Customers with CO2 robot cells keep losing shifts to two things. The torch hits a clamp and comes back out of line, or the contact tip wears until the arc stutters. I want a straight, air-cooled robot welding torch with its own shock sensor that cures both, about 600 a year. It runs 350 A at 50% duty on 1.2 mm wire with 15 L/min of gas, in heavy spatter.

It bolts to the customers' insulated bracket: face 20 mm from the torch axis, six M5 screws on a 58 mm circle, at 30, 5 and -20 degrees from horizontal on both sides. The tip's end must sit 270 mm below that circle's centre, so the programs still fit. The cable socket clamps on a spigot, 13.2 mm diameter for the top 16 mm and 14 mm for the next 12, and brings a 4 mm liner. The stop loop is 24 V on a two-pole M8 plug, and a broken lead must stop the robot too. Keep within 70 mm above the circle's centre, 32 mm across over the lowest 80 mm, and 2.5 kg.

In a crash it should give way at 15 to 30 N sideways at the tip. After the stop signal the robot still needs 20 mm of sideways travel there, any direction, and 2 mm endways. A 200 N shove on the nozzle after that mustn't break anything. Then it must return by itself to within 0.2 mm. While welding, I want 8 to 13 N between tip and wire as the tip wears, adjustable with hand tools. The hot end must come off with hand tools and go back facing the same way. Aim for 450 euros factory cost and 15,000 for tooling. We have ordinary CNC turning, milling, grinding and brazing, plus the usual outside suppliers for castings, forgings, pressings, mouldings, springs, heat treatment and plating.

## Design

**What the brief fixes**

The bracket, the tip position and the cable spigot are given. That leaves 270 mm below the flange centre and, after the 28 mm of spigot, 42 mm above it. The axis is only 20 mm from the bracket, so a bought shock sensor between bracket and torch has no room. It would also add a housing to a 2.5 kg limit. The sensor has to be part of the torch.

Two loads matter. A light one, 15 to 30 N at the tip, must open the joint. A heavy one, 200 N on the nozzle, arrives when the joint is already at its stop.

**Where the torch gives way**

A joint low on the neck would move less mass, but its housing would have to fit within 32 mm. A joint just under the bracket may be wider and stays away from the arc. I put its seat 200 mm above the tip, in a 39 mm holder.

A rubber coupling would be simple. But 0.2 mm at 200 mm is only 0.06 degrees, and rubber takes a set. Three balls in vee grooves would return well, but need three hardened grooves ground true to each other. One flat ring seat can be ground in line with its bore, which suits the cost aim.

The swing shaft therefore has a collar pressed on a flat floor by the main spring. That spring gives about 290 N (21 N/mm x 14 mm) and the sleeve spring 26 N. The collar rolls over its edge, 13.3 mm from the axis, so the tip yields at 316 x 13.3 / 200 = 21 N. A seat of half the radius would need twice the spring force.

The torch body has a long nose inside the main spring. The shaft's boss meets it after 3.1 mm of lift or 8.5 degrees of tilt, which is 200 x sin 8.5 = 29.6 mm at the tip. A 4 mm ball in a slot of the collar stops the shaft from turning.

**Bringing the tip back to its point**

The flat seat sets the angle. The collar's spherical rim, 29.9 mm, sets the centre in a 29.93 mm ground land only 4 mm high. Above the land the bore opens to 30 mm, which gives the lifted rim 0.1 mm of play. Holder and shaft are 42CrMo4, hardened and ground where they touch.

Dirt is the enemy. A 0.02 mm speck under one edge of the 26.6 mm seat moves the tip 0.02 / 26.6 x 200 = 0.15 mm. A waisted rubber hood closes the joint, and the seat is greased.

**The stop signal**

A brass sleeve rides on the shaft in a ball seat and rises with any tilt or lift. At rest its disc holds a microswitch closed. Lift opens the loop, and so does a broken lead. The switch sits behind the sleeve, inside the body, because a switch housing on top would use up the height.

The switch's carrier slides on slotted holes and is set on the finished sensor to open at 0.4 mm of lift. In tilt that is 0.4 / 13.3, or 1.7 degrees, and 6 mm at the tip. The M8 socket is all plastic, since the torch metal is live.

**Keeping the tip on the wire**

A rigid tip relies on the wire's own curl, which varies from spool to spool. A sprung, split tip puts its spring in the hottest place. I let the whole tip body rock on two trunnions 97 mm above the tip's end, with a coil spring pushing 18 mm above them. About 60 N there gives 60 x 18 / 97 = 11 N at the tip, less a little for the flexible shunt. One turn of the M14 x 1 pressure cap changes it by 2.7 N, and a lock nut holds the setting.

A fixed wire guide and a slim aiming guide hold the wire on the axis to 18.5 mm above the tip's end, so the tip pushes against something firm. An eccentric stop pin limits the rock to 0.9 degrees each way. Turning it centres that travel on the finished neck.

**Current, gas and insulation**

350 A at 50% duty heats like 247 A steady. Current must not pass through the seat, springs or trunnions. A strap of three 16 mm2 copper ropes bridges the shock joint (247 / 48 = 5.1 A/mm2). A 50 mm2 braid, brazed at both ends, bridges the tip's pivot.

Gas runs round the 4 mm liner in a 6 mm bore, through 15.7 mm2, at about 16 m/s. It leaves the tip body by four cross holes. The baffle turns it down into the nozzle and insulates the nozzle from the neck.

**A hot end that comes off**

A union nut pulls the neck into the coupling cap, and a 4 mm hardened dowel sets its direction. The dowel crosses the 3 mm flange of the shunt head, so it bends as well as shears. At 25 Nm on the nut I estimate 540 N on it. With a 4.2 mm lever that is 540 x 4.2 / 6.3 = 360 MPa, which needs a hardened pin. Flats for a 22 spanner on the neck keep the tightening torque out of the shock joint.

**Making 600 a year**

Torch body and nozzle body have flanges and bosses pointing several ways. Milling each from solid costs too much time, and die-casting tools would eat the tooling budget. Both are investment cast in CC754S brass and machined on their seats, bores and threads.

Most other pieces are turned: brass for the couplings, copper for the current path, phosphor bronze for the trunnions. The baffle is turned from PPS-GF40, which saves a mould. The hood is moulded in CR rubber with a 1.5 mm wall. Switch, socket, lugs, dowel, snap ring, O-rings and screws are bought.

**Order of assembly**

1. Screw the switch on its carrier and the carrier into the body.
2. Put the greased shaft in the holder, then the key ball and the ring that retains it. Press this against the main spring and fit four M3 screws.
3. Drop in sleeve and spring from above. Fit plug, top plate, spigot and socket. Set the switch and close its cover.
4. Fit hood, coupling cap and dowel.
5. Put union nut and snap ring on the neck. Braze the shunt to tip body and shunt head, then fit them with support pins, stop pin and wire guide.
6. Join the neck to the cap. Add the pressure spring parts, baffle, adaptor, guide, tip and nozzle, then the strap.

**Check against the brief**

- Bracket, tip position, spigot, liner and plug: met as dimensioned.
- Height above the circle's centre: met, 61 mm of 70. Lowest 80 mm: met, 28 mm across of 32. Mass: met, about 2.0 kg of 2.5.
- Yield force: 21 N by calculation. Strap and hood add some stiffness, so to be tested.
- Travel after the signal: met, about 23 mm sideways for the 20 needed and 2.7 mm endways for the 2. Broken lead: met.
- 200 N shove: not shown yet for snout and baffle, and to be tested hot. The nozzle body's snout sees about 72 MPa at its thread relief, before notch and heat. Chill-cast CC754S yields at some 120, but sand-cast, which is nearer to investment casting, at some 80. Before release the foundry must give the hot yield of its castings; if that is too low, the nozzle body needs a stronger alloy. The steel swing shaft sees 200 x 162.5 / 105 = 310 MPa at its own relief, and about 100 more from its 14 Nm of tightening, against at least 750 for yield, so it holds. The plastic baffle sees about 20 MPa, against some 80 for cold rod; its hot strength has to be had from the maker. The worst holder screw carries about 1 kN, or 200 MPa, against 640 for yield in class 8.8.
- Return within 0.2 mm: missed as dimensioned, and to be tested, hot, with the tighter pivot. Rim play, trunnion play and end float add up to 0.13 mm either side of the middle as dimensioned, but to just under 0.2 with every tolerance at its limit. That also assumes trunnion friction of 0.2 or less. From one end of the play to the other is twice as much, 0.26 mm as dimensioned, so the 0.2 mm is missed. Before release, the tip body's end float and trunnion play must come down until the whole play stays under 0.2 mm with every tolerance at its limit, and the tip body must still rock freely when hot. The rim takes up to 0.056 mm of the 0.2, which leaves 0.144 mm for the pivot. Two things have to be worked out before its sizes and tolerances can be set. One is how to hold the two trunnions in line: only their M8 threads centre them, so less play could bind them. The other is how much hotter than the neck the tip body runs, since every 100 degrees takes 0.02 mm from the end float over its 12 mm width. The model doesn't have this change yet: it still has the larger end float and trunnion play.
- Tip force: 10.6 N by calculation, falling about 0.35 N over 0.7 mm of wear. Adjustment by hand tools: met. The force itself is to be measured.
- Hot end: met. The dowel has 0.05 mm of play a side.
- 350 A at 50% duty: to be tested for temperature. 1.2 mm wire: met, the tip's bore is 1.3 mm. Heavy spatter: to be tested on hood, strap and nozzle.
- Gas: 15.7 mm2 at the narrowest; flow to be tested.
- Cost and tooling: not costed. Two castings, turned parts, little grinding and standard bought parts serve the cost. Before release, quotes for the pieces, the casting tools and the hood's mould must be set against the 450 and 15,000 euros.

The first brazed shunts and castings should be cut open to see that the ferrules are filled and the thick places sound.

design.py (build123d, millimetres) builds the pieces and their assembly, and ends with product, the parts list, where each made piece names the folder of its shop programs. Part 1 of 2:

FILE: design.py
"""Straight air-cooled robot welding torch, 350 A, with a shock sensor and a spring-loaded contact tip."""
from math import cos, radians, sin, sqrt, tan

from build123d import *


# Threads, (diameter, pitch)
M2, M3, M4, M5, M6 = (2, 0.4), (3, 0.5), (4, 0.7), (5, 0.8), (6, 1)
M6F, M8F, M10F, M12F, M14F, M18F = (6, 0.5), (8, 0.5), (10, 1), (12, 1), (14, 1), (18, 1)
M23F, M25F, M28F, M36F = (23, 1), (25, 1.5), (28, 1), (36, 1.5)
EDGE, LEAD, ROOT_R = 0.3, 0.5, 0.5  # broken edge, lead-in of a fit or seal, inside corner of a cast or hardened piece
CORD, GLAND_W, GLAND_H = 1.5, 2, 1.2  # O-ring cord and its groove: 20% squeeze
RELIEF, SHORT_RELIEF, LONG_RELIEF = 2, 1.5, 2.5  # widths of thread undercuts
WAY_D, LINER_D = 6, 4  # the wire runs in the liner and the gas round it: 16 mm2, or 12 round a 4.5 liner

# Heights above the end of the contact tip
NOZZLE_Z, TIP_L, ADAPTOR_Z, BAFFLE_Z, PIVOT_Z = 7.5, 35, 57.5, 84, 97
NUT_Z, HOOD_Z, HOOD_TOP, FLANGE_Z = 143, 169, 210, 270
GUIDE_Z, COLLAR_Z, HEAD_Z, CAP_Z, HOLDER_END, SWING_Z = 44.5, 155.5, 160, 163, 195, 203.5
TILT, LIFT, ROCK = 8.5, 3.1, 0.9  # travel of the shock sensor and of the tip body

# Torch body, about the flange centre. Robot bracket face: 6 x M5 on a 58 circle, 20 from the axis
BODY_R, BODY_HALF = 20, 24
FLANGE_D, FLANGE_T, BOLT_CIRCLE, BOLT_HOLE, BOLT_ANGLES = 66, 7, 58, 5.5, (30, 5, -20)
FOOT_D, FOOT_T = 54, 7
PAD_R, PAD_W, PAD_Z, PAD_ANGLE = 28, 20, -2, -135
PAD_FLAT = sqrt(PAD_R**2 - (PAD_W / 2) ** 2)
PAD_THREAD = 8  # spare seat for the power strap
EAR_AT, EAR_W = (-30, 3.5), 15  # seat of the power strap
REGISTER_D, REGISTER_L, NOSE_D, SLIDE_D = 29.95, 4, 18.5, 10
CHAMBER_D, CHAMBER_FLOOR, CHAMBER_THREAD = 27, 1.5, 10
SOCKET_AT, SOCKET_THREAD, CHANNEL_D, CHANNEL_L = (-14.5, 13), 6, 4.5, 27  # way of the sensor wires
SOCKET_SHANK, SOCKET_PITCH = 11, 2  # M8 sensor socket, which also keeps the plate from turning
COVER_D, COVER_T, COVER_Z, COVER_CIRCLE, COVER_HOLE, COVER_THREAD = 38, 0.8, -3, 29, 2.4, 4.2
RECESS_D, RECESS_DEPTH, GASKET_D, GASKET_T, GASKET_BORE, GASKET_HOLE = 38.5, 3.7, 38.2, 1, 19.8, 3
POCKET_W, POCKET_Z, POCKET_R, POCKET_FLOOR = 32, (-11, 4.5), 3.5, 6.25
CARRIER, CARRIER_PITCH, CARRIER_SLOT, CARRIER_SET, CARRIER_THREAD = (28, 8, 2.5), 21, 2.2, 0.6, 4.2  # it slides so far each way
SWITCH, SWITCH_PITCH, SWITCH_BASE, TERMINAL_PITCH, TERMINAL_L = (12.8, 5.8, 6.5), 6.5, 1.5, 5.08, 3
PLUNGER, PLUNGER_X, PLUNGER_OUT, PLUNGER_STROKE = (1.2, 2.4, 2), -2.2, 0.25, 0.75  # beside the common terminal; set 0.25 past the switching point
SHEET, SHEET_R, SHEET_HOLE = (14, 10, 0.5), 1, 2.2
BODY_Z, PLATE_Z, RECESS_Y = FLANGE_Z - BODY_HALF, FLANGE_Z + BODY_HALF, BODY_R - RECESS_DEPTH

# Top plate, adaptor plug and cable spigot. The coaxial cable's socket clamps on 13.2 x 16, then 14 x 12
PLATE_R, PLATE_BACK, PLATE_T = 20.5, 19, 6
PLATE_HOLE, SOCKET_HOLE = 14.1, 8.2
PLUG_T, PLUG_SUNK, PLUG_KEY_CIRCLE, KEY_HOLE = 8, 0.5, 21, (3, 4)  # holes for a pin spanner
SPIGOT_D, SPIGOT_L, CLAMP_D, CLAMP_L = 13.2, 16, 14, 12
SPIGOT_COLLAR, SPIGOT_COLLAR_T, SPIGOT_ANGLE = 20, 3, -50
SPIGOT_AF = CLAMP_D + 0.1  # the cutter stays off the round
SPIGOT_GROOVE, SPIGOT_GROOVE_W, SPIGOT_LAND = SPIGOT_D - 2 * GLAND_H, 2.2, 5
SHANK_L, SHANK_THREAD, STEM_BORE, STEM_BORE_L = 16, 12, 10, 10
SPIGOT_Z, PLUG_Z = PLATE_Z + PLATE_T, PLATE_Z - PLUG_SUNK - PLUG_T
SPIGOT_H = SPIGOT_COLLAR_T + CLAMP_L + SPIGOT_L

# Sleeve and swing shaft, about the centre of the swing joint
BALL_R, BALL_END, LAND_D, LAND_TOP, NECK_D, NECK_TOP = 4.9, 3.7, 9.4, 2, 8, 9
SLEEVE_D, STEM_D, STEM_TOP, STEM_SEAL = 9.95, 9.8, 85.5, 83
DISC_D, DISC_AT, DISC_T, HUB_D, HUB_TOP = 26, 69, 2, 14.6, 73.5
RIM_D, RIM_HALF, RIM_R, BOSS_D, BOSS_FLAT, BOSS_TOP, SOCKET_D = 29.9, 3.5, 1.5, 19, 16, 5.5, 10  # the rim is ground to h6
SHAFT_D, SHAFT_SHOULDER, SHAFT_END, SHAFT_SEAL, SHAFT_KEY = 15.95, -28.5, -39.5, -25, (6.05, 6)
KEY_D, KEY_R, KEY_AT, KEY_SLOT, KEY_FLOOR = 4, 15.15, 1.5, 4.1, 12.9
CONE_END, CONE_TOP = (d / 2 / tan(radians(30)) - 2 * BALL_R for d in (WAY_D, SOCKET_D))  # the 60 degree seat of the sleeve's ball
SEAT_Z, NOSE_Z = SWING_Z - RIM_HALF, SWING_Z + BOSS_TOP + LIFT
SWITCH_Z = SWING_Z + DISC_AT - PLUNGER_OUT - SWITCH[2] + SWITCH_BASE
SWITCH_Y = POCKET_FLOOR + CARRIER[2] + SHEET[2] + SWITCH[1] / 2

# Holder and ball ring
HOLDER_D, HOLDER_FLANGE_T = 39, 5
HOLDER_AF = HOLDER_D + 0.1  # the cutter stays off the round
HOLDER_BORE, THROAT_D, STRAP_FLAT, SEAL_SEAT = 30, 19.6, 21.5, (35.2, 1.5)
CENTRING_D, CENTRING_L, CENTRING_LEAD = RIM_D + 0.03, 4, 1  # this land centres the seated rim; lifted, it has the bore's play, and spares the sleeve
SCREW_R, SCREW_ANGLE, SCREW_HOLE, SCREW_SINK, SCREW_THREAD = 22.75, 40, 3.4, (6, 3), 4.8
RING_SEAT, RING_BORE, RING_L, RING_KNURL, BEAD_AT, BEAD_W, BEAD_H = 34.4, 34.35, 13.5, 7, 9.5, 3, 1

# Hood, coupling cap and union nut
HOOD_UPPER, HOOD_LOWER, HOOD_BEVEL, HOOD_WALL = 42, 38, 3, 1.5
HOOD_GRIP, CUFF_L = 0.8, 11  # the cuffs are moulded so much under size
WAIST_D, WAIST_MOUTH, WAIST_W, WAIST_AT = 22, 25, 5, 19.5
CAP_D, CAP_H, SKIRT_L, SKIRT_BORE, CAP_BORE = 35, 19, 5.5, 30, 16
NECK_PIN, NECK_PIN_R, NECK_PIN_IN = (4, 14), 12.75, 8  # a hardened dowel keys the neck to the cap: 540 N across the shunt head's flange
CAP_HOLES, CAP_HOLE = 12, (3.98, 9)  # reamed for its press fit
KEYWAY_W, KEYWAY_L, KEYWAY_FLOOR = 4.1, 3.5, 10.6  # its way in nozzle body and shunt head, open to the rim and clear of the seals
NUT_D, NUT_AF, NUT_HEX_L, NUT_NECK, NUT_BEVEL, NUT_L = 50, 45, 14, 43, 2, HOOD_Z - NUT_Z - EDGE
NUT_BORE, NUT_LEDGE, NUT_RELIEF, NUT_SCREW_L = 30.2, 12, (36.4, 2.5), 6
CLIP_BORE, CLIP_D, CLIP_T, CLIP_GROOVE_W = 28.6, 33.2, 1.5, 1.6  # snap ring for a 30 shaft
LUG_W, LUG_T, LUG_L, LUG_HOLE, LUG_BARREL = 16, 3.5, 13, 6.5, (18, 7, 5)  # pressed ends of the power strap
WASHER, WAVE_T = (12, 6.4, 1.6), 0.5
ROPE_D, STRAP_BOW, STRAP_ANGLE = 6, 16, 120  # the strap is three copper ropes of 16 mm2; they bow out, so that the torch can swing

# Nozzle body, about the pivot
TUBE_D, TUBE_END, PIN_BOSS_D, PIN_BOSS_L, PRESS_AT, PRESS_BOSS_D, PRESS_BOSS_L = 25, -8, 15, 16, 18, 22, 17
TUBE_BORE, HEAD_D, HEAD_FROM, PRESS_THREAD, PRESS_DEPTH = 16.5, 29.95, 47, 9.5, 13
SEAT_D, SNOUT_END, SNOUT_BORE, TUBE_FLOOR, HEAD_BORE, HEAD_BORE_FROM = 22, -19, 14.2, -6.5, 18, 22  # the snout carries the baffle
NECK_AF, NECK_FLAT_L, NECK_FLAT_ANGLE = 21.8, 10, 45  # cast for a 22 spanner, close under the union nut
HEAD_TOP, CLIP_AT = HEAD_Z - PIVOT_Z, NUT_Z + NUT_LEDGE - PIVOT_Z

# Support pins, from the underside of the head
PIN_HEAD_D, PIN_HEAD_T, PIN_SINK, SLOT_W, SLOT_DEPTH = 12, 2, 12.2, 2, 1.5
PIN_SHOULDER, TRUNNION_D, PIN_END, PIN_BORE, PIN_CORE_END, PIN_THREAD = -7.94, 4.47, -10, 2.8, -6.9, 7.6
CLAMP_PIN_D, CLAMP_PIN_L, CLAMP_NOSE, CLAMP_HEAD, CLAMP_HEAD_T, SET_SCREW_L = 2.7, 7.7, 1, 4.1, 1.7, 5  # from the apex of its cone
CONE_RISE = 1 / 2 / tan(radians(60))  # of the clamp pin's 120 degree cone, for each mm across
PIN_SEAT = PIN_BOSS_L - PIN_HEAD_T

# Tip body, about the pivot
STALK_D, JOURNAL_D, JOURNAL_HALF, LEVER_D, LEVER_TOP, STALK_BORE = 12.9, 15.6, 5.5, 15, 24, 8
PIVOT_HOLE, GAS_AT, GAS_HOLE, FLAT_X, FLAT_FROM, STALK_THREAD, STALK_CORE_TOP = 4.5, -25, 2.5, 5.5, 12, 9, -35
CHEEK_AF, CHEEK_L = 12, 12  # flats round the pivot holes, 0.06 clear of the support pins' shoulders
FLOAT_BAND = 0.02  # plus or minus, on each face that sets this end float

# Stop pin, and its slot in the tip body. The play of its nose is the rock; turning it shifts both stops by up to its throw
STOP_AT, STOP_OUT, STOP_SLOT, STOP_FLOOR = 19.5, 12, (6.5, 4.5), 5.2
STOP_L, STOP_THREAD, STOP_NOSE, STOP_THROW, STOP_DRIVE = 6.3, 4, 3.87, 0.5, (1.5, 1.2)

# Shunt of 50 mm2, pressed in a ferrule and brazed to barrel and shoulder at each end, and its head, about the underside of the flange
BARREL_D, BARREL_L, SHUNT_D, PRESSED_D, SHUNT_FLARE, FERRULE_D = 10.5, 6, 14.5, 13.5, 2, 16
PILOT_D, PILOT_L, PILOT_SEAL, COLLAR_SEAT, PLENUM = 17.95, 9, -6.8, (15, -5), (13, -6.5)
HEAD_T, SHUNT_Z, SHUNT_TOP = CAP_Z - HEAD_Z, PIVOT_Z + LEVER_TOP, HEAD_Z - PILOT_L

# Wire guide, its collar and the aiming guide
GUIDE_D, GUIDE_BORE, GUIDE_L, GUIDE_THREAD, GUIDE_CORE_L, FUNNEL_D = 6, 2, 114.5, 6.8, 8.3, 5
DIMPLE_FLOOR = 1.9  # apex of the clamp pins' seats
COLLAR_D, COLLAR_BORE, COLLAR_L, LINER_SEAT, LINER_LEAD, VENT_D, VENT_CIRCLE, VENTS = 14.95, 5.97, 7, 4.6, 1.2, 2, 10.5, 6
AIM_D, AIM_L, AIM_SHANK, AIM_SHANK_L, AIM_AF, AIM_FLAT_L, AIM_COLLAR, AIM_COLLAR_T = 3, 26, 3.8, 16, 3.2, 8, 5, 1.5
AIM_THREAD, AIM_PILOT, AIM_TOP, AIM_BORE, AIM_ENTRY = 5.5, 3.1, 8, 1.5, 2.7
GUIDE_TOP = GUIDE_Z + GUIDE_L

# Pressure assembly, from the face of the side boss
BUSH_T, BUSH_AF, LOCK_AF, LOCK_T, CAP_OUT, HEX_AF = 4.5, 18, 22, 5, 2, 5
BUSH_L, PRESS_CAP_L, HEX_DEPTH, CHIP_ROOM, SPRING_POCKET, ADJUST = 8, 17, 4, 1, (10.3, 8.5), 2
PRESS_CAP_X = PRESS_BOSS_L + BUSH_T + LOCK_T + CAP_OUT - PRESS_CAP_L

# Baffle, nozzle adaptor, nozzle and contact tip
BAFFLE_D, BAFFLE_AF, BAFFLE_RIM, BAFFLE_T = 30, 26, 2, 4
BAFFLE_THREAD, BAFFLE_L, BAFFLE_NOSE, BAFFLE_TAP = 11, 20, (20, 22.5), 12
ADAPTOR_D, ADAPTOR_L, NOZZLE_D, NOZZLE_L, MOUTH_D, CONE_L = 28, BAFFLE_Z - ADAPTOR_Z, 26, ADAPTOR_Z - NOZZLE_Z, 17, 34
ADAPTOR_THREAD, ADAPTOR_BORE, ADAPTOR_FLOOR, CUP_THREAD, MOUTH_BORE, MOUTH_L = 10, 19, 3.5, 12.5, 14, 3
TIP_END_D, TIP_END_R = 6, 0.8
TIP_D, TIP_CONE_L, TIP_AF, TIP_THREAD = 12, 30, 11, 7
TIP_BORE, TIP_HOLLOW, TIP_HOLLOW_FROM, TIP_FUNNEL = 1.3, 6.8, 17.5, 6  # for 1.2 wire
FUNNEL_TOP = TIP_HOLLOW_FROM - (TIP_HOLLOW - TIP_FUNNEL) / 2 / tan(radians(59))
FUNNEL_END = FUNNEL_TOP - (TIP_FUNNEL - TIP_BORE) / 2 / tan(radians(30))
BAFFLE_TOP = BAFFLE_Z + BAFFLE_T - PIVOT_Z

# Springs, ends closed and ground: wire, outside diameter, active coils, free length, fitted length
MAIN_SPRING = (3.5, 27, 5.5, 49, BODY_Z - REGISTER_L - SWING_Z - RIM_HALF)  # 300 N: with the sleeve spring, 21 N at the tip unseats the shaft
SLEEVE_SPRING = (1.4, 18, 2.5, 19, PLUG_Z - SWING_Z - DISC_AT - DISC_T)  # 26 N against 7 N of seal, switch and gas
PRESSURE_SPRING = (1.5, 10, 5, 18.7, PRESS_CAP_X + SPRING_POCKET[1] - FLAT_X)  # 60 N: 10.6 N at the tip after the shunt, and 2.7 N more a turn of the cap

UP = (Align.CENTER, Align.CENTER, Align.MIN)
DOWN = (Align.CENTER, Align.CENTER, Align.MAX)


def polar(r, angle):
    return r * cos(radians(angle)), r * sin(radians(angle))


def core(thread):
    """The tap drill of a thread."""
    return thread[0] - thread[1]


BOLT_HOLES = [(side * x, z) for side in (1, -1) for x, z in (polar(BOLT_CIRCLE / 2, a) for a in BOLT_ANGLES)]
HOLDER_SCREWS = [polar(SCREW_R, a) for a in (SCREW_ANGLE, 180 - SCREW_ANGLE, 180 + SCREW_ANGLE, -SCREW_ANGLE)]
COVER_SCREWS = [polar(COVER_CIRCLE / 2, 45 + 90 * k) for k in range(4)]
SWITCH_SCREWS, CARRIER_SCREWS = (-SWITCH_PITCH / 2, SWITCH_PITCH / 2), (-CARRIER_PITCH / 2, CARRIER_PITCH / 2)


def turn(z, *steps, mode=Mode.ADD):
    """Revolves a shaft that rises from z: each step is (diameter, top), or (diameter, top diameter, top) for a taper."""
    points = [(0, 0, z)]
    for *ds, top in steps:
        points += [(ds[0] / 2, 0, z), (ds[-1] / 2, 0, top)]
        z = top
    revolve(Face(Wire.make_polygon(list(dict.fromkeys(points + [(0, 0, z)])))), Axis.Z, mode=mode)


def bore(z, *steps):
    turn(z, *steps, mode=Mode.SUBTRACT)


def groove(root, middle, width):
    """An outside groove."""
    corners = [(r, 0, middle + side * width / 2) for r, side in ((root / 2, -1), (root, -1), (root, 1), (root / 2, 1))]
    revolve(Face(Wire.make_polygon(corners)), Axis.Z, mode=Mode.SUBTRACT)


def relief(thread, shoulder, width=RELIEF):
    """The undercut of an outside thread below its shoulder."""
    groove(thread[0] - 1.4 * thread[1], shoulder - width / 2, width)


def rims(*places):
    """The round edges given as (diameter, height)."""
    return [e for e in edges().filter_by(GeomType.CIRCLE) for d, z in places if abs(2 * e.radius - d) + (e.arc_center - (0, 0, z)).length < 1e-3]


def bevel(size, *places):
    chamfer(rims(*places), size)


def funnel(mouth, top, d):
    """A 60 degree cone that leads the wire down into a bore."""
    bore(top - (mouth - d) / 2 / tan(radians(30)), (d, mouth, top))


def flats(across, z0, z1, angle=0):
    """Two spanner flats."""
    with Locations((0, 0, z0)), PolarLocations(across, 2, angle):
        Box(across, 2 * across, z1 - z0, align=UP, mode=Mode.SUBTRACT)


def tapped(thread, depth):
    """A blind tapped hole, drilled two pitches deeper than its thread."""
    Hole(thread[0] / 2, depth)
    Hole(core(thread) / 2, depth + 2 * thread[1])


def sink(d, depth):
    """A hole that goes down from the current places."""
    Cylinder(d / 2, depth, align=DOWN, mode=Mode.SUBTRACT)


def d_outline(r, back):
    """Round in front, square behind."""
    with BuildSketch() as outline:
        Circle(r)
        Rectangle(2 * r, r, align=(Align.CENTER, Align.MIN), mode=Mode.SUBTRACT)
        Rectangle(2 * r, back, align=(Align.CENTER, Align.MIN))
    return outline.sketch


def back_face(y):
    """A plane that faces the robot's bracket; its axes are -x and z."""
    return Plane((0, y, 0), x_dir=(-1, 0, 0), z_dir=(0, 1, 0))


def body_casting():
    with BuildPart() as casting:
        extrude(d_outline(BODY_R, BODY_R), BODY_HALF, both=True)
        with BuildSketch(back_face(BODY_R)):
            Circle(FLANGE_D / 2)
            Rectangle(FLANGE_D, 2 * BODY_HALF, mode=Mode.INTERSECT)
        extrude(amount=-FLANGE_T)
        with BuildSketch(Plane.XY.offset(-BODY_HALF)):
            Circle(FOOT_D / 2)
            Rectangle(FOOT_D, 2 * BODY_R, mode=Mode.INTERSECT)
            with Locations((EAR_AT[0] / 2, EAR_AT[1])):
                SlotCenterToCenter(-EAR_AT[0], EAR_W)
        extrude(amount=FOOT_T)
        with BuildSketch(Plane.XY.offset(PAD_Z).rotated((0, 0, PAD_ANGLE))):
            with Locations((-PAD_W / 2, -PAD_W / 2)):
                Rectangle(PAD_W / 2 + PAD_FLAT, PAD_W + PAD_R, align=Align.MIN)
            Circle(PAD_R, mode=Mode.INTERSECT)
        extrude(amount=PAD_W / 2, both=True)
        fillet(casting.edges(Select.NEW), ROOT_R)
        turn(NOSE_Z - FLANGE_Z, (NOSE_D, -BODY_HALF - REGISTER_L), (REGISTER_D, -BODY_HALF))
    return casting.part


def make_torch_body():
    """Bolts to the robot's bracket, guides the sleeve and houses the switch."""
    with BuildPart() as body:
        add(body_casting())
        bore(NOSE_Z - FLANGE_Z, (SLIDE_D, CHAMBER_FLOOR), (CHAMBER_D, BODY_HALF - CHAMBER_THREAD), (M28F[0], BODY_HALF))
        bevel(LEAD, (SLIDE_D, CHAMBER_FLOOR), (REGISTER_D, -BODY_HALF - REGISTER_L))
        with Locations((*SOCKET_AT, BODY_HALF)):
            tapped(M8F, SOCKET_THREAD)
            sink(CHANNEL_D, CHANNEL_L)
        with Locations(*[Location((x, y, -BODY_HALF), (180, 0, 0)) for x, y in HOLDER_SCREWS]):
            tapped(M3, SCREW_THREAD)
        with Locations((*EAR_AT, FOOT_T - BODY_HALF)):
            sink(M6[0], FOOT_T)
        with Locations(Location((0, 0, PAD_Z), (0, 0, PAD_ANGLE)) * Location((PAD_FLAT, 0, 0), (0, 90, 0))):
            tapped(M6, PAD_THREAD)
        with Locations(back_face(BODY_R)):
            with Locations(*BOLT_HOLES):
                sink(BOLT_HOLE, FLANGE_T)
            with Locations((0, COVER_Z)):
                sink(RECESS_D, RECESS_DEPTH)
        with Locations(back_face(RECESS_Y)), Locations((0, COVER_Z)), Locations(*COVER_SCREWS):
            tapped(M2, COVER_THREAD)
        with BuildSketch(back_face(RECESS_Y)):
            with Locations((0, sum(POCKET_Z) / 2)):
                RectangleRounded(POCKET_W, POCKET_Z[1] - POCKET_Z[0], POCKET_R)
        extrude(amount=POCKET_FLOOR - RECESS_Y, mode=Mode.SUBTRACT)
        with Locations(back_face(POCKET_FLOOR)), Locations(*[(x, SWITCH_Z - FLANGE_Z) for x in CARRIER_SCREWS]):
            tapped(M2, CARRIER_THREAD)
    return body.part


def make_top_plate():
    with BuildPart() as plate:
        extrude(d_outline(PLATE_R, PLATE_BACK), PLATE_T)
        Hole(PLATE_HOLE / 2)
        with Locations(SOCKET_AT):
            Hole(SOCKET_HOLE / 2)
    return plate.part

def make_cable_spigot():
    """Takes current, wire and gas from the cable, and screws the top plate down."""
    with BuildPart() as spigot:
        turn(-SHANK_L, (M14F[0], 0), (SPIGOT_COLLAR, SPIGOT_COLLAR_T), (CLAMP_D, SPIGOT_H - SPIGOT_L), (SPIGOT_D, SPIGOT_H))
        groove(SPIGOT_GROOVE, SPIGOT_H - SPIGOT_LAND - SPIGOT_GROOVE_W / 2, SPIGOT_GROOVE_W)
        bore(-SHANK_L, (STEM_BORE, STEM_BORE_L - SHANK_L), (WAY_D, SPIGOT_H))
        bevel(LEAD, (M14F[0], -SHANK_L), (STEM_BORE, -SHANK_L))
        bevel(EDGE, (SPIGOT_D, SPIGOT_H), (WAY_D, SPIGOT_H))
        flats(SPIGOT_AF, 0, SPIGOT_COLLAR_T)
    return spigot.part

def make_adaptor_plug():
    with BuildPart() as plug:
        turn(0, (M28F[0], PLUG_T))
        Hole(M14F[0] / 2)
        bevel(LEAD, (M28F[0], 0), (M28F[0], PLUG_T))
        with Locations((0, 0, PLUG_T)), PolarLocations(PLUG_KEY_CIRCLE / 2, 2):
            sink(*KEY_HOLE)
    return plug.part


def make_sleeve():
    """Carries liner and gas to the swing joint; a shock lifts it, and its disc leaves the switch."""
    with BuildPart() as sleeve:
        Sphere(BALL_R)
        turn(-BALL_END, (2 * BALL_R, 0), mode=Mode.INTERSECT)
        turn(0, (LAND_D, LAND_TOP), (NECK_D, NECK_TOP), (SLEEVE_D, DISC_AT), (DISC_D, DISC_AT + DISC_T), (HUB_D, HUB_TOP), (STEM_D, STEM_TOP))
        groove(SOCKET_D - 2 * GLAND_H, 0, GLAND_W)
        groove(STEM_BORE - 2 * GLAND_H, STEM_SEAL, GLAND_W)
        bore(-BALL_END, (WAY_D, STEM_TOP))
        bevel(LEAD, (SLEEVE_D, NECK_TOP), (WAY_D, STEM_TOP), (HUB_D, HUB_TOP))
        bevel(EDGE, (STEM_D, STEM_TOP))
    return sleeve.part


def make_switch_carrier():
    """Slid up or down on its screws, in the finished sensor, until the switch opens at 0.4 of lift."""
    with BuildPart() as carrier:
        with BuildSketch():
            Rectangle(*CARRIER[:2])
            with GridLocations(CARRIER_PITCH, 0, 2, 1):
                SlotOverall(M2[0] + 2 * CARRIER_SET, CARRIER_SLOT, rotation=90, mode=Mode.SUBTRACT)
        extrude(amount=CARRIER[2])
        with GridLocations(SWITCH_PITCH, 0, 2, 1):
            Hole(M2[0] / 2)
    return carrier.part


def make_holder():
    """Its floor is the seat that brings the torch back to the same point after a shock."""
    end, seat = HOLDER_END - BODY_Z, SEAT_Z - BODY_Z
    with BuildPart() as holder:
        turn(end, (RING_SEAT, end + RING_L), (HOLDER_D, -HOLDER_FLANGE_T), (FOOT_D, 0))
        bore(end, (THROAT_D, seat), (CENTRING_D, seat + CENTRING_L), (CENTRING_D, HOLDER_BORE, seat + CENTRING_L + CENTRING_LEAD),
             (HOLDER_BORE, -SEAL_SEAT[1]), (SEAL_SEAT[0], 0))
        bevel(EDGE, (THROAT_D, end), (HOLDER_BORE, -SEAL_SEAT[1]))
        bevel(LEAD, (RING_SEAT, end))
        fillet(rims((HOLDER_D, -HOLDER_FLANGE_T)), ROOT_R)
        flats(HOLDER_AF, -HOLDER_FLANGE_T - ROOT_R, 0, 90)
        with Locations((-STRAP_FLAT, 0)):
            Box(FOOT_D, FOOT_D, HOLDER_FLANGE_T, align=(Align.MAX, Align.CENTER, Align.MAX), mode=Mode.SUBTRACT)
        with Locations(*[Location((x, y, -HOLDER_FLANGE_T), (180, 0, 0)) for x, y in HOLDER_SCREWS]):
            CounterBoreHole(SCREW_HOLE / 2, SCREW_SINK[0] / 2, SCREW_SINK[1], HOLDER_FLANGE_T)
        with Locations(Location((RING_SEAT / 2, 0, SWING_Z + KEY_AT - BODY_Z), (0, 90, 0))):
            sink(KEY_SLOT, KEY_D)
    return holder.part


def make_swing_shaft():
    """Rolls over the rounded edge of its rim against the main spring; the key ball keeps it from turning."""
    slope = (BOSS_D - BOSS_FLAT) / 2 * tan(radians(TILT))  # at full tilt the boss lands flat on the body's nose
    with BuildPart() as shaft:
        Sphere(RIM_D / 2)
        turn(-RIM_HALF, (RIM_D + 1, RIM_HALF), mode=Mode.INTERSECT)
        fillet(faces().sort_by(Axis.Z)[0].edges(), RIM_R)
        turn(SHAFT_END, (M12F[0], SHAFT_SHOULDER), (SHAFT_D, 0), (BOSS_D, BOSS_TOP - slope), (BOSS_D, BOSS_FLAT, BOSS_TOP))
        fillet(rims((SHAFT_D, -RIM_HALF)), 1)
        fillet(rims((BOSS_D, RIM_HALF)), ROOT_R)
        relief(M12F, SHAFT_SHOULDER)
        groove(CAP_BORE - 2 * GLAND_H, SHAFT_SEAL, GLAND_W)
        bore(SHAFT_END, (WAY_D, CONE_END), (WAY_D, SOCKET_D, CONE_TOP), (SOCKET_D, BOSS_TOP))
        bevel(LEAD, (M12F[0], SHAFT_END), (SHAFT_D, SHAFT_SHOULDER), (SOCKET_D, BOSS_TOP))
        with BuildSketch(), Locations((KEY_FLOOR, 0)):
            SlotOverall(2 * KEY_SLOT, KEY_SLOT, align=(Align.MIN, Align.CENTER))
        extrude(amount=RIM_HALF, both=True, mode=Mode.SUBTRACT)
        with BuildSketch(Plane.XY.offset(SHAFT_END)):  # a hexagon key holds the shaft while the coupling cap is tightened
            RegularPolygon(SHAFT_KEY[0] / 2, 6, major_radius=False)
        extrude(amount=SHAFT_KEY[1], mode=Mode.SUBTRACT)
    return shaft.part


def make_ball_ring():
    """Pressed on the holder's knurl: keeps the key ball in and holds the hood's upper bead."""
    with BuildPart() as ring:
        turn(0, (HOLDER_D, RING_L))
        Hole(RING_BORE / 2)
        groove(HOLDER_D - 2 * BEAD_H, BEAD_AT, BEAD_W)
        bevel(LEAD, (HOLDER_D, 0), (RING_BORE, RING_L))
    return ring.part


def hood_side(wall):
    """The hood's outline from bottom to top, so far inside its skin."""
    low, high, lean = WAIST_AT - WAIST_W / 2, WAIST_AT + WAIST_W / 2, wall * (sqrt(2) - 1)
    lower, upper, mouth = HOOD_LOWER / 2, HOOD_UPPER / 2, WAIST_MOUTH / 2 - lean
    with BuildLine(Plane.XZ) as side:
        Polyline((0, 0), (lower - wall, 0), (lower - wall, low - HOOD_BEVEL - lean), (lower - HOOD_BEVEL - lean, low - wall), (mouth, low - wall))
        ThreePointArc((mouth, low - wall), (WAIST_D / 2 - wall, WAIST_AT), (mouth, high + wall))
        Polyline((mouth, high + wall), (upper - HOOD_BEVEL - lean, high + wall), (upper - wall, high + HOOD_BEVEL + lean),
                 (upper - wall, HOOD_TOP - HOOD_Z), (0, HOOD_TOP - HOOD_Z), (0, 0))
    return Face(side.wire())


def make_hood():
    """Keeps spatter out of the swing joint."""
    with BuildPart() as hood:
        revolve(hood_side(0), Axis.Z)
        revolve(hood_side(HOOD_WALL), Axis.Z, mode=Mode.SUBTRACT)
        for d, cuff, bead in ((CAP_D, 0, 0), (HOLDER_D, HOOD_TOP - HOOD_Z - CUFF_L, HOLDER_END + BEAD_AT - BEAD_W / 2 - HOOD_Z)):
            turn(cuff, (d + HOOD_WALL, cuff + CUFF_L))
            bore(cuff, (d - HOOD_GRIP, bead), (d - 2 * BEAD_H, bead + BEAD_W), (d - HOOD_GRIP, cuff + CUFF_L))
    return hood.part


def make_coupling_cap():
    """Screwed on the swing shaft; the union nut draws the neck into its skirt. Two of its holes take a pin spanner, then one takes the neck pin."""
    neck = HOOD_Z - CAP_Z
    with BuildPart() as cap:
        turn(-SKIRT_L, (M36F[0], neck), (CAP_D, CAP_H))
        groove(CAP_D - 2 * BEAD_H, neck + BEAD_W / 2, BEAD_W)
        bore(-SKIRT_L, (SKIRT_BORE, 0), (M12F[0], SWING_Z + SHAFT_SHOULDER - CAP_Z), (CAP_BORE, CAP_H))
        bevel(1, (M36F[0], -SKIRT_L), (CAP_D, CAP_H))
        bevel(LEAD, (SKIRT_BORE, -SKIRT_L), (CAP_BORE, CAP_H))
        with Locations(Rot(180, 0, 0)), PolarLocations(NECK_PIN_R, CAP_HOLES):
            sink(*CAP_HOLE)
    return cap.part


def make_union_nut():
    with BuildPart() as nut:
        turn(0, (NUT_D, NUT_HEX_L), (NUT_NECK, NUT_L))
        bore(0, (NUT_BORE, NUT_LEDGE), (NUT_RELIEF[0], NUT_LEDGE + NUT_RELIEF[1]), (M36F[0], NUT_L))
        bevel(NUT_BEVEL, (NUT_NECK, NUT_L))
        bevel(EDGE, (NUT_BORE, 0))
        for angle in (0, 60, 120):
            flats(NUT_AF, 0, NUT_HEX_L, angle)
        with PolarLocations(NUT_AF / 2, 6), Locations(Location((0, 0, NUT_HEX_L / 2), (0, 90, 0))):
            sink(M6[0], NUT_AF / 4)
    return nut.part


def nozzle_body_casting():
    with BuildPart() as casting:
        turn(TUBE_END, (TUBE_D, HEAD_FROM), (HEAD_D, HEAD_TOP))
        Cylinder(PIN_BOSS_D / 2, 2 * PIN_BOSS_L, rotation=(90, 0, 0))
        with BuildSketch(Plane.YZ), Locations((0, PRESS_AT)):
            Circle(PRESS_BOSS_D / 2)
        extrude(amount=PRESS_BOSS_L)
        fillet(rims((TUBE_D, HEAD_FROM)) + edges().filter_by(GeomType.BSPLINE).filter_by(lambda e: e.center().Z > PIN_BOSS_D / 2), ROOT_R)
        flats(NECK_AF, NUT_Z - PIVOT_Z - NECK_FLAT_L, NUT_Z - PIVOT_Z, NECK_FLAT_ANGLE)
    return casting.part


def make_nozzle_body():
    """The rigid neck: it carries the nozzle, the support pins and the stop pin; its bores stay clear of the tip body."""
    with BuildPart() as body:
        add(nozzle_body_casting())
        turn(SNOUT_END, (M18F[0], BAFFLE_TOP), (SEAT_D, TUBE_END))
        relief(M18F, BAFFLE_TOP, SHORT_RELIEF)
        groove(CLIP_BORE, CLIP_AT + CLIP_T - CLIP_GROOVE_W / 2, CLIP_GROOVE_W)
        bore(SNOUT_END, (SNOUT_BORE, TUBE_FLOOR), (TUBE_BORE, HEAD_BORE_FROM), (HEAD_BORE, HEAD_TOP))
        bevel(LEAD, (M18F[0], SNOUT_END), (HEAD_BORE, HEAD_TOP), (HEAD_D, HEAD_TOP))
        with BuildSketch(Plane.YZ.offset(KEYWAY_FLOOR)), Locations((0, HEAD_TOP)):
            SlotCenterToCenter(2 * KEYWAY_L, KEYWAY_W, rotation=90)
        extrude(amount=HEAD_D / 2, mode=Mode.SUBTRACT)
        with PolarLocations(PIN_BOSS_L, 2, 90), Locations(Rot(0, 90, 0)):
            sink(PIN_SINK, PIN_HEAD_T)
            sink(M8F[0], PIN_BOSS_L)
        with Locations(Location((PRESS_BOSS_L, 0, PRESS_AT), (0, 90, 0))):
            sink(M18F[0], PRESS_THREAD)
            sink(core(M18F), PRESS_DEPTH)
        with Locations(back_face(TUBE_D / 2)), Locations((0, STOP_AT)):
            sink(M6F[0], TUBE_D / 2)
    return body.part


def make_tip_body():
    """Rocks on the support pins, so that the pressure spring holds the contact tip against the wire."""
    end = TIP_L - PIVOT_Z
    with BuildPart() as body:
        turn(end, (STALK_D, -JOURNAL_HALF), (JOURNAL_D, JOURNAL_HALF), (LEVER_D, LEVER_TOP), (BARREL_D, LEVER_TOP + BARREL_L))
        bore(end, (M10F[0], end + STALK_THREAD), (core(M10F), STALK_CORE_TOP), (STALK_BORE, LEVER_TOP + BARREL_L))
        bevel(LEAD, (BARREL_D, LEVER_TOP + BARREL_L))
        bevel(EDGE, (STALK_D, end))
        flats(CHEEK_AF, -CHEEK_L / 2, CHEEK_L / 2, 90)
        Cylinder(PIVOT_HOLE / 2, 2 * JOURNAL_D, rotation=(90, 0, 0), mode=Mode.SUBTRACT)
        with PolarLocations(STALK_D / 2, 4), Locations(Location((0, 0, GAS_AT), (0, 90, 0))):
            sink(GAS_HOLE, STALK_D / 2)
        with Locations((FLAT_X, 0, FLAT_FROM)):
            Box(LEVER_D, LEVER_D, LEVER_TOP, align=(Align.MIN, Align.CENTER, Align.MIN), mode=Mode.SUBTRACT)
        with BuildSketch(back_face(STOP_FLOOR)), Locations((0, STOP_AT)):
            SlotOverall(*STOP_SLOT, rotation=90)
        extrude(amount=LEVER_D / 2, mode=Mode.SUBTRACT)
    return body.part


def make_stop_pin():
    """An eccentric: it is turned on the finished neck until the tip body's stops lie evenly about the aiming guide."""
    with BuildPart() as pin:
        turn(-STOP_THREAD, (M6F[0], 0))
        bevel(EDGE, (M6F[0], -STOP_THREAD), (M6F[0], 0))
        with Locations((-STOP_THROW, 0)):
            Cylinder(STOP_NOSE / 2, STOP_L, align=DOWN)
        Box(STOP_DRIVE[0], 2 * M6F[0], STOP_DRIVE[1], align=DOWN, mode=Mode.SUBTRACT)
    return pin.part


def make_shunt_head():
    """Clamped between nozzle body and coupling cap: leads the current into the shunt and centres the wire guide."""
    end = -PILOT_L - BARREL_L
    with BuildPart() as head:
        turn(end, (BARREL_D, -PILOT_L), (PILOT_D, 0), (HEAD_D, HEAD_T))
        groove(HEAD_BORE - 2 * GLAND_H, PILOT_SEAL, GLAND_W)
        bore(end, (STALK_BORE, PLENUM[1]), (PLENUM[0], COLLAR_SEAT[1]), (COLLAR_SEAT[0], HEAD_T - GLAND_H), (HEAD_BORE, HEAD_T))
        bevel(LEAD, (BARREL_D, end), (PILOT_D, -PILOT_L), (HEAD_D, HEAD_T))
        with BuildSketch(), Locations((KEYWAY_FLOOR, 0)):
            SlotOverall(HEAD_D / 2, KEYWAY_W, align=(Align.MIN, Align.CENTER))
        extrude(amount=HEAD_T, mode=Mode.SUBTRACT)
    return head.part


def make_support_pin():
    """Its trunnion carries the tip body and guides a clamp pin; the set screw lies behind the shoulder."""
    point = (core(M5) - PIN_BORE) / 2 / tan(radians(59))
    with BuildPart() as pin:
        turn(PIN_END, (TRUNNION_D, PIN_SHOULDER), (M8F[0], 0), (PIN_HEAD_D, PIN_HEAD_T))
        relief(M8F, 0, SHORT_RELIEF)
        bore(PIN_END, (PIN_BORE, PIN_CORE_END - point), (PIN_BORE, core(M5), PIN_CORE_END), (core(M5), PIN_HEAD_T - PIN_THREAD), (M5[0], PIN_HEAD_T))
        bevel(LEAD, (M8F[0], PIN_SHOULDER))
        bevel(EDGE, (TRUNNION_D, PIN_END), (PIN_HEAD_D, PIN_HEAD_T))
        with Locations((0, 0, PIN_HEAD_T)):
            Box(SLOT_W, PIN_SINK, SLOT_DEPTH, align=DOWN, mode=Mode.SUBTRACT)
    return pin.part


def make_clamp_pin():
    """Its cone draws the wire guide's seat into line, and is pushed out again when the guide is pulled; its head keeps it from falling in."""
    with BuildPart() as pin:
        turn(CLAMP_NOSE * CONE_RISE, (CLAMP_NOSE, CLAMP_PIN_D, CLAMP_PIN_D * CONE_RISE), (CLAMP_PIN_D, CLAMP_PIN_L - CLAMP_HEAD_T), (CLAMP_HEAD, CLAMP_PIN_L))
    return pin.part


def make_wire_guide():
    """Holds the wire against the tip's push; the clamp pins and the collar carry it and insulate it."""
    with BuildPart() as guide:
        turn(0, (GUIDE_D, GUIDE_L))
        bore(0, (M4[0], GUIDE_THREAD), (core(M4), GUIDE_CORE_L), (GUIDE_BORE, GUIDE_L))
        funnel(FUNNEL_D, GUIDE_L, GUIDE_BORE)
        with PolarLocations(DIMPLE_FLOOR, 2, 90), Locations(Location((0, 0, PIVOT_Z - GUIDE_Z), (0, 90, 0))):
            Cone(0, GUIDE_D / 2, GUIDE_D * CONE_RISE, align=UP, mode=Mode.SUBTRACT)
    return guide.part


def make_guide_collar():
    """Joins the liner to the wire guide, and lets the gas past."""
    with BuildPart() as collar:
        turn(0, (COLLAR_D, COLLAR_L))
        bore(0, (COLLAR_BORE, GUIDE_TOP - COLLAR_Z), (LINER_SEAT, COLLAR_L))
        bevel(LEAD, (COLLAR_D, 0), (COLLAR_D, COLLAR_L), (COLLAR_BORE, 0))
        bevel(LINER_LEAD, (LINER_SEAT, COLLAR_L))
        with PolarLocations(VENT_CIRCLE / 2, VENTS):
            Hole(VENT_D / 2)
    return collar.part


def make_aiming_guide():
    """With the contact tip off, its flats stand out of the tip body. Its funnel is wider than the wire guide's bore, and close under it."""
    with BuildPart() as guide:
        turn(-AIM_L, (AIM_D, -AIM_SHANK_L), (AIM_SHANK, -AIM_COLLAR_T), (AIM_COLLAR, 0), (M4[0], AIM_THREAD - LEAD), (M4[0], AIM_PILOT, AIM_THREAD), (AIM_PILOT, AIM_TOP))
        relief(M4, SHORT_RELIEF, SHORT_RELIEF)
        bore(-AIM_L, (AIM_BORE, AIM_TOP))
        funnel(AIM_ENTRY, AIM_TOP, AIM_BORE)
        bevel(EDGE, (AIM_D, -AIM_L))
        flats(AIM_AF, -AIM_SHANK_L, AIM_FLAT_L - AIM_SHANK_L)
    return guide.part

def make_insulating_bush():
    with BuildPart() as bush:
        turn(-BUSH_L, (M18F[0], 0), (PRESS_BOSS_D, BUSH_T))
        relief(M18F, 0, SHORT_RELIEF)
        Hole(M14F[0] / 2)
        bevel(LEAD, (M18F[0], -BUSH_L))
        flats(BUSH_AF, 0, BUSH_T)
    return bush.part


def make_pressure_cap():
    """Sets the force of the tip on the wire; the lock nut holds the setting."""
    with BuildPart() as cap:
        turn(0, (M14F[0], PRESS_CAP_L))
        bore(0, SPRING_POCKET)
        bevel(LEAD, (M14F[0], 0), (M14F[0], PRESS_CAP_L))
        with BuildSketch(Plane.XY.offset(PRESS_CAP_L)):
            RegularPolygon(HEX_AF / 2, 6, major_radius=False, rotation=90)
        extrude(amount=-HEX_DEPTH, mode=Mode.SUBTRACT)
        with Locations((0, 0, PRESS_CAP_L)):
            sink(HEX_AF, HEX_DEPTH + CHIP_ROOM)
    return cap.part


def make_lock_nut():
    with BuildPart() as nut:
        with BuildSketch():
            RegularPolygon(LOCK_AF / 2, 6, major_radius=False)
        extrude(amount=LOCK_T)
        Hole(M14F[0] / 2)
    return nut.part

def make_baffle():
    """Insulates the nozzle from the nozzle body and leads the gas into it."""
    with BuildPart() as baffle:
        turn(-BAFFLE_L, (*BAFFLE_NOSE, -BAFFLE_THREAD), (BAFFLE_NOSE[1], M25F[0], 1 - BAFFLE_THREAD), (M25F[0], 0),
             (BAFFLE_D, BAFFLE_RIM), (BAFFLE_D, TUBE_D, BAFFLE_T))
        relief(M25F, 0, LONG_RELIEF)
        bore(-BAFFLE_L, (core(M18F), BAFFLE_T - BAFFLE_TAP), (M18F[0], BAFFLE_T))
        flats(BAFFLE_AF, 0, BAFFLE_T)
    return baffle.part


def make_nozzle_adaptor():
    with BuildPart() as adaptor:
        turn(-ADAPTOR_THREAD, (M23F[0], 0), (ADAPTOR_D, ADAPTOR_L))
        relief(M23F, 0)
        bore(-ADAPTOR_THREAD, (ADAPTOR_BORE, ADAPTOR_FLOOR), (core(M25F), ADAPTOR_L - CUP_THREAD), (M25F[0], ADAPTOR_L))
        bevel(1, (ADAPTOR_D, 0))
        bevel(LEAD, (M23F[0], -ADAPTOR_THREAD))
        bevel(EDGE, (ADAPTOR_D, ADAPTOR_L))
    return adaptor.part


def make_nozzle():
    with BuildPart() as nozzle:
        turn(0, (MOUTH_D, NOZZLE_D, CONE_L), (NOZZLE_D, NOZZLE_L))
        bore(0, (MOUTH_BORE, MOUTH_L), (MOUTH_BORE, core(M23F), CONE_L), (core(M23F), NOZZLE_L - CUP_THREAD), (M23F[0], NOZZLE_L))
        bevel(LEAD, (MOUTH_D, 0))
    return nozzle.part


def make_contact_tip():
    """Its 60 degree funnel lets a new wire push the tip aside against the pressure spring."""
    with BuildPart() as tip:
        turn(0, (TIP_END_D, TIP_D, TIP_CONE_L), (TIP_D, TIP_L), (M10F[0], TIP_L + TIP_THREAD))
        fillet(edges().sort_by(Axis.Z)[0], TIP_END_R)
        relief(M10F, TIP_L + SHORT_RELIEF, SHORT_RELIEF)
        bore(0, (TIP_BORE, FUNNEL_END), (TIP_BORE, TIP_FUNNEL, FUNNEL_TOP), (TIP_FUNNEL, TIP_HOLLOW, TIP_HOLLOW_FROM), (TIP_HOLLOW, TIP_L + TIP_THREAD))
        bevel(LEAD, (M10F[0], TIP_L + TIP_THREAD))
        flats(TIP_AF, 0, TIP_L)
    return tip.part


def make_switch_cover():
    with BuildPart() as cover:
        turn(0, (COVER_D, COVER_T))
        with Locations(*COVER_SCREWS):
            Hole(COVER_HOLE / 2)
    return cover.part


def make_gasket():
    with BuildPart() as gasket:
        turn(0, (GASKET_D, GASKET_T))
        Hole(GASKET_BORE / 2)
        with Locations(*COVER_SCREWS):
            Hole(GASKET_HOLE / 2)
    return gasket.part


def make_insulating_sheet():
    with BuildPart() as sheet:
        with BuildSketch():
            RectangleRounded(*SHEET[:2], SHEET_R)
            with GridLocations(SWITCH_PITCH, 0, 2, 1):
                Circle(SHEET_HOLE / 2, mode=Mode.SUBTRACT)
        extrude(amount=SHEET[2])
    return sheet.part


def ring(outer, inner, length):
    with BuildPart() as tube:
        turn(0, (outer, length))
        Hole(inner / 2)
    return tube.part


def coil(wire, outer, coils, free, fitted):
    return ring(outer, outer - 2 * wire, fitted)


def make_main_spring():
    return coil(*MAIN_SPRING)


def make_sleeve_spring():
    return coil(*SLEEVE_SPRING)


def make_pressure_spring():
    return coil(*PRESSURE_SPRING)


# Bought parts


def o_ring(inner, cord=CORD):
    return Torus((inner + cord) / 2, cord / 2)


def screw(thread, length, head_d, head_h):
    with BuildPart() as part:
        turn(-length, (thread[0], 0), (head_d, head_h))
    return part.part


def snap_ring():
    with BuildPart() as clip:
        add(ring(CLIP_D, CLIP_BORE, CLIP_T))
        Box(CLIP_D, 3, CLIP_T, align=(Align.MIN, Align.CENTER, Align.MIN), mode=Mode.SUBTRACT)
    return clip.part


def shunt():
    """Its ends are pressed to 88% copper; between the ferrules the strands lie loose."""
    length = SHUNT_TOP - SHUNT_Z
    with BuildPart() as braid:
        turn(0, (PRESSED_D, BARREL_L), (PRESSED_D, SHUNT_D, BARREL_L + SHUNT_FLARE), (SHUNT_D, length - BARREL_L - SHUNT_FLARE),
             (SHUNT_D, PRESSED_D, length - BARREL_L), (PRESSED_D, length))
        Hole(BARREL_D / 2)
    return braid.part


def strap_bolt():
    with BuildPart() as bolt:
        turn(-12, (M6[0], 0))
        extrude(Face(Wire.make_polygon([polar(10 / sqrt(3), 60 * k) for k in range(6)])), 4)
    return bolt.part


def microswitch():
    top = SWITCH[2] - SWITCH_BASE
    with BuildPart() as switch:
        with Locations((0, 0, top)):
            Box(*SWITCH, align=DOWN)
        with Locations((PLUNGER_X, 0, top)):
            Box(PLUNGER[0] + 0.1, PLUNGER[1] + 0.1, PLUNGER[2], align=DOWN, mode=Mode.SUBTRACT)
        with Locations(*[(x, 0) for x in SWITCH_SCREWS]):
            Cylinder(1.05, SWITCH[1], rotation=(90, 0, 0), mode=Mode.SUBTRACT)
        with Locations((0, 0, -SWITCH_BASE)), GridLocations(TERMINAL_PITCH, 0, 3, 1):
            Box(0.5, 1.8, TERMINAL_L, align=DOWN)
    return switch.part


def sensor_socket():
    """All plastic, with its two leads potted in: it keeps the robot's stop circuit and its plug off the live metal."""
    with BuildPart() as socket:
        turn(-SOCKET_SHANK, (M8F[0], 10))
        with BuildSketch():
            RegularPolygon(5, 6, major_radius=False)
        extrude(amount=2.5)
        with Locations((0, 0, 10)):
            sink(5.5, 6)
        with GridLocations(0, SOCKET_PITCH, 1, 2):
            Cylinder(0.5, 8, align=UP)
    return socket.part


def lug_mouth(angled):
    """Where the ropes leave their lug: toward +x, or toward +z if the lug is angled."""
    place, way = ((LUG_L - LUG_T / 2, 0, LUG_L), (0, 0, 1)) if angled else ((LUG_L, 0, LUG_BARREL[1] / 2), (1, 0, 0))
    return Plane(place, x_dir=(0, 1, 0), z_dir=way)


def lug(angled):
    """A pressed end of the power strap; it lies on z = 0."""
    with BuildPart() as part:
        with BuildSketch():
            Circle(LUG_W / 2)
            Rectangle(LUG_L, LUG_W, align=(Align.MIN, Align.CENTER))
        extrude(amount=LUG_T)
        Hole(LUG_HOLE / 2)
        if angled:
            with Locations((LUG_L, 0)):
                Box(LUG_T, LUG_W, LUG_L, align=(Align.MAX, Align.CENTER, Align.MIN))
        with BuildSketch(lug_mouth(angled)):
            SlotOverall(*LUG_BARREL[:2])
        extrude(amount=-LUG_BARREL[2])
    return part.part


if __name__ == "__main__":
    def at(z, angle=0):
        return Location((0, 0, z), (0, 0, angle))

    def radial(r, z, angle=0):
        """A piece whose own z points away from the torch's axis."""
        return at(z, angle) * Location((r, 0, 0), (0, 90, 0))

    def rear(x, y, z):
        return Location((x, y, z), (-90, 0, 0))

    press_z, cover_z, cover_y = PIVOT_Z + PRESS_AT, FLANGE_Z + COVER_Z, RECESS_Y + 0.85 * GASKET_T
    carrier_y, liner_z = POCKET_FLOOR + CARRIER[2], GUIDE_TOP - (FUNNEL_D - LINER_D) / 2 / tan(radians(30))
    lugs = (Location((*EAR_AT, BODY_Z), (180, 0, -90)), radial(NUT_AF / 2, NUT_Z + NUT_HEX_L / 2, STRAP_ANGLE) * Rot(0, 0, 180))
    rope_ends = [[(place * lug_mouth(angled).location * Pos(k * ROPE_D, 0)).position for place, angled in zip(lugs, (True, False))] for k in (-1, 0, 1)]
    sides, set_screw_y = (90, -90), DIMPLE_FLOOR + CLAMP_PIN_L + SET_SCREW_L
    support_pin, clamp_pin, ferrule, bolt = make_support_pin(), make_clamp_pin(), ring(FERRULE_D, PRESSED_D, BARREL_L), strap_bolt()
    holder_screw, (cover_screw, carrier_screw, switch_screw) = screw(M3, 6, 5.5, 3), (screw(M2, length, 4, 1.6) for length in (5, 6, 8))
    set_screw, nut_screw, head_seal = Cylinder(M5[0] / 2, SET_SCREW_L, align=DOWN), Cylinder(M6[0] / 2, NUT_SCREW_L, align=DOWN), o_ring(15)
    washer, wave_washer = ring(*WASHER), ring(*WASHER[:2], WAVE_T)
    assembly = Compound(children=[
        at(FLANGE_Z) * make_torch_body(),  # Torch body-1
        at(PLATE_Z) * make_top_plate(),  # Top plate-1
        at(SPIGOT_Z, SPIGOT_ANGLE) * make_cable_spigot(),  # Cable spigot-1
        at(PLUG_Z) * make_adaptor_plug(),  # Adaptor plug-1
        Pos(*SOCKET_AT, SPIGOT_Z) * sensor_socket(),  # Sensor socket-1
        at(SWING_Z) * make_sleeve(),  # Sleeve-1
        at(SWING_Z + DISC_AT + DISC_T) * make_sleeve_spring(),  # Sleeve spring-1
        Pos(0, SWITCH_Y, SWITCH_Z) * microswitch(),  # Microswitch-1
        Pos(PLUNGER_X, SWITCH_Y, SWING_Z + DISC_AT) * Box(*PLUNGER, align=DOWN),  # Switch plunger-1
        rear(0, POCKET_FLOOR, SWITCH_Z) * make_switch_carrier(),  # Switch carrier-1
        *[rear(x, carrier_y, SWITCH_Z) * carrier_screw for x in CARRIER_SCREWS],  # Carrier screw, thread lock
        rear(0, carrier_y, SWITCH_Z) * make_insulating_sheet(),  # Insulating sheet-1
        *[rear(x, SWITCH_Y + SWITCH[1] / 2, SWITCH_Z) * switch_screw for x in SWITCH_SCREWS],  # Switch screw, thread lock
        rear(0, RECESS_Y, cover_z) * make_gasket(),  # Gasket-1
        rear(0, cover_y, cover_z) * make_switch_cover(),  # Switch cover-1
        *[rear(x, cover_y + COVER_T, cover_z + z) * cover_screw for x, z in COVER_SCREWS],  # Cover screw
        at(BODY_Z) * make_holder(),  # Holder-1
        *[Location((x, y, BODY_Z - HOLDER_FLANGE_T + SCREW_SINK[1]), (180, 0, 0)) * holder_screw for x, y in HOLDER_SCREWS],  # Holder screw, thread lock
        at(SWING_Z) * make_swing_shaft(),  # Swing shaft-1
        at(SWING_Z + RIM_HALF) * make_main_spring(),  # Main spring-1
        Pos(KEY_R, 0, SWING_Z + KEY_AT) * Sphere(KEY_D / 2),  # Key ball-1
        at(HOLDER_END) * make_ball_ring(),  # Ball ring-1
        at(HOOD_Z) * make_hood(),  # Hood-1
        at(CAP_Z) * make_coupling_cap(),  # Coupling cap-1
        Pos(NECK_PIN_R, 0, CAP_Z + NECK_PIN_IN) * Cylinder(NECK_PIN[0] / 2, NECK_PIN[1], align=DOWN),  # Neck pin-1
        at(NUT_Z) * make_union_nut(),  # Union nut-1
        radial(HEAD_D / 2 + NUT_SCREW_L, NUT_Z + NUT_HEX_L / 2, 180) * nut_screw,  # Nut set screw-1
        at(PIVOT_Z + CLIP_AT) * snap_ring(),  # Snap ring-1
        lugs[0] * lug(True),  # Body lug-1
        lugs[1] * lug(False),  # Nut lug-1
        *[place * Pos(0, 0, LUG_T) * washer for place in lugs],  # Lug washer
        *[place * Pos(0, 0, LUG_T + WASHER[2]) * wave_washer for place in lugs],  # Strap washer
        *[place * Pos(0, 0, LUG_T + WASHER[2] + WAVE_T) * bolt for place in lugs],  # Strap bolt
        at(PIVOT_Z) * make_nozzle_body(),  # Nozzle body-1
        at(PIVOT_Z) * make_tip_body(),  # Tip body-1
        radial(STOP_OUT, PIVOT_Z + STOP_AT, 90) * make_stop_pin(),  # Stop pin-1
        at(SHUNT_Z) * shunt(),  # Shunt-1
        *[at(z) * ferrule for z in (SHUNT_Z, SHUNT_TOP - BARREL_L)],  # Ferrule
        at(HEAD_Z) * make_shunt_head(),  # Shunt head-1
        *[radial(PIN_SEAT, PIVOT_Z, side) * Rot(0, 0, 90) * support_pin for side in sides],  # Support pin
        *[radial(DIMPLE_FLOOR, PIVOT_Z, side) * clamp_pin for side in sides],  # Clamp pin
        *[radial(set_screw_y, PIVOT_Z, side) * set_screw for side in sides],  # Set screw, thread lock
        at(GUIDE_Z) * make_wire_guide(),  # Wire guide-1
        at(COLLAR_Z) * make_guide_collar(),  # Guide collar-1
        at(GUIDE_Z) * make_aiming_guide(),  # Aiming guide-1
        radial(PRESS_BOSS_L, press_z) * make_insulating_bush(),  # Insulating bush-1
        radial(FLAT_X, press_z) * make_pressure_spring(),  # Pressure spring-1
        radial(PRESS_CAP_X, press_z) * make_pressure_cap(),  # Pressure cap-1
        radial(PRESS_BOSS_L + BUSH_T, press_z) * make_lock_nut(),  # Lock nut-1
        at(BAFFLE_Z) * make_baffle(),  # Baffle-1
        at(ADAPTOR_Z) * make_nozzle_adaptor(),  # Nozzle adaptor-1
        at(NOZZLE_Z) * make_nozzle(),  # Nozzle-1
        at(0) * make_contact_tip(),  # Contact tip-1
        at(SPIGOT_Z + SPIGOT_H - SPIGOT_LAND - SPIGOT_GROOVE_W / 2) * o_ring(10.5),  # Spigot O-ring-1
        at(SWING_Z + STEM_SEAL) * o_ring(7.5),  # Stem O-ring-1

        at(SWING_Z) * o_ring(7.5),  # Swivel O-ring-1
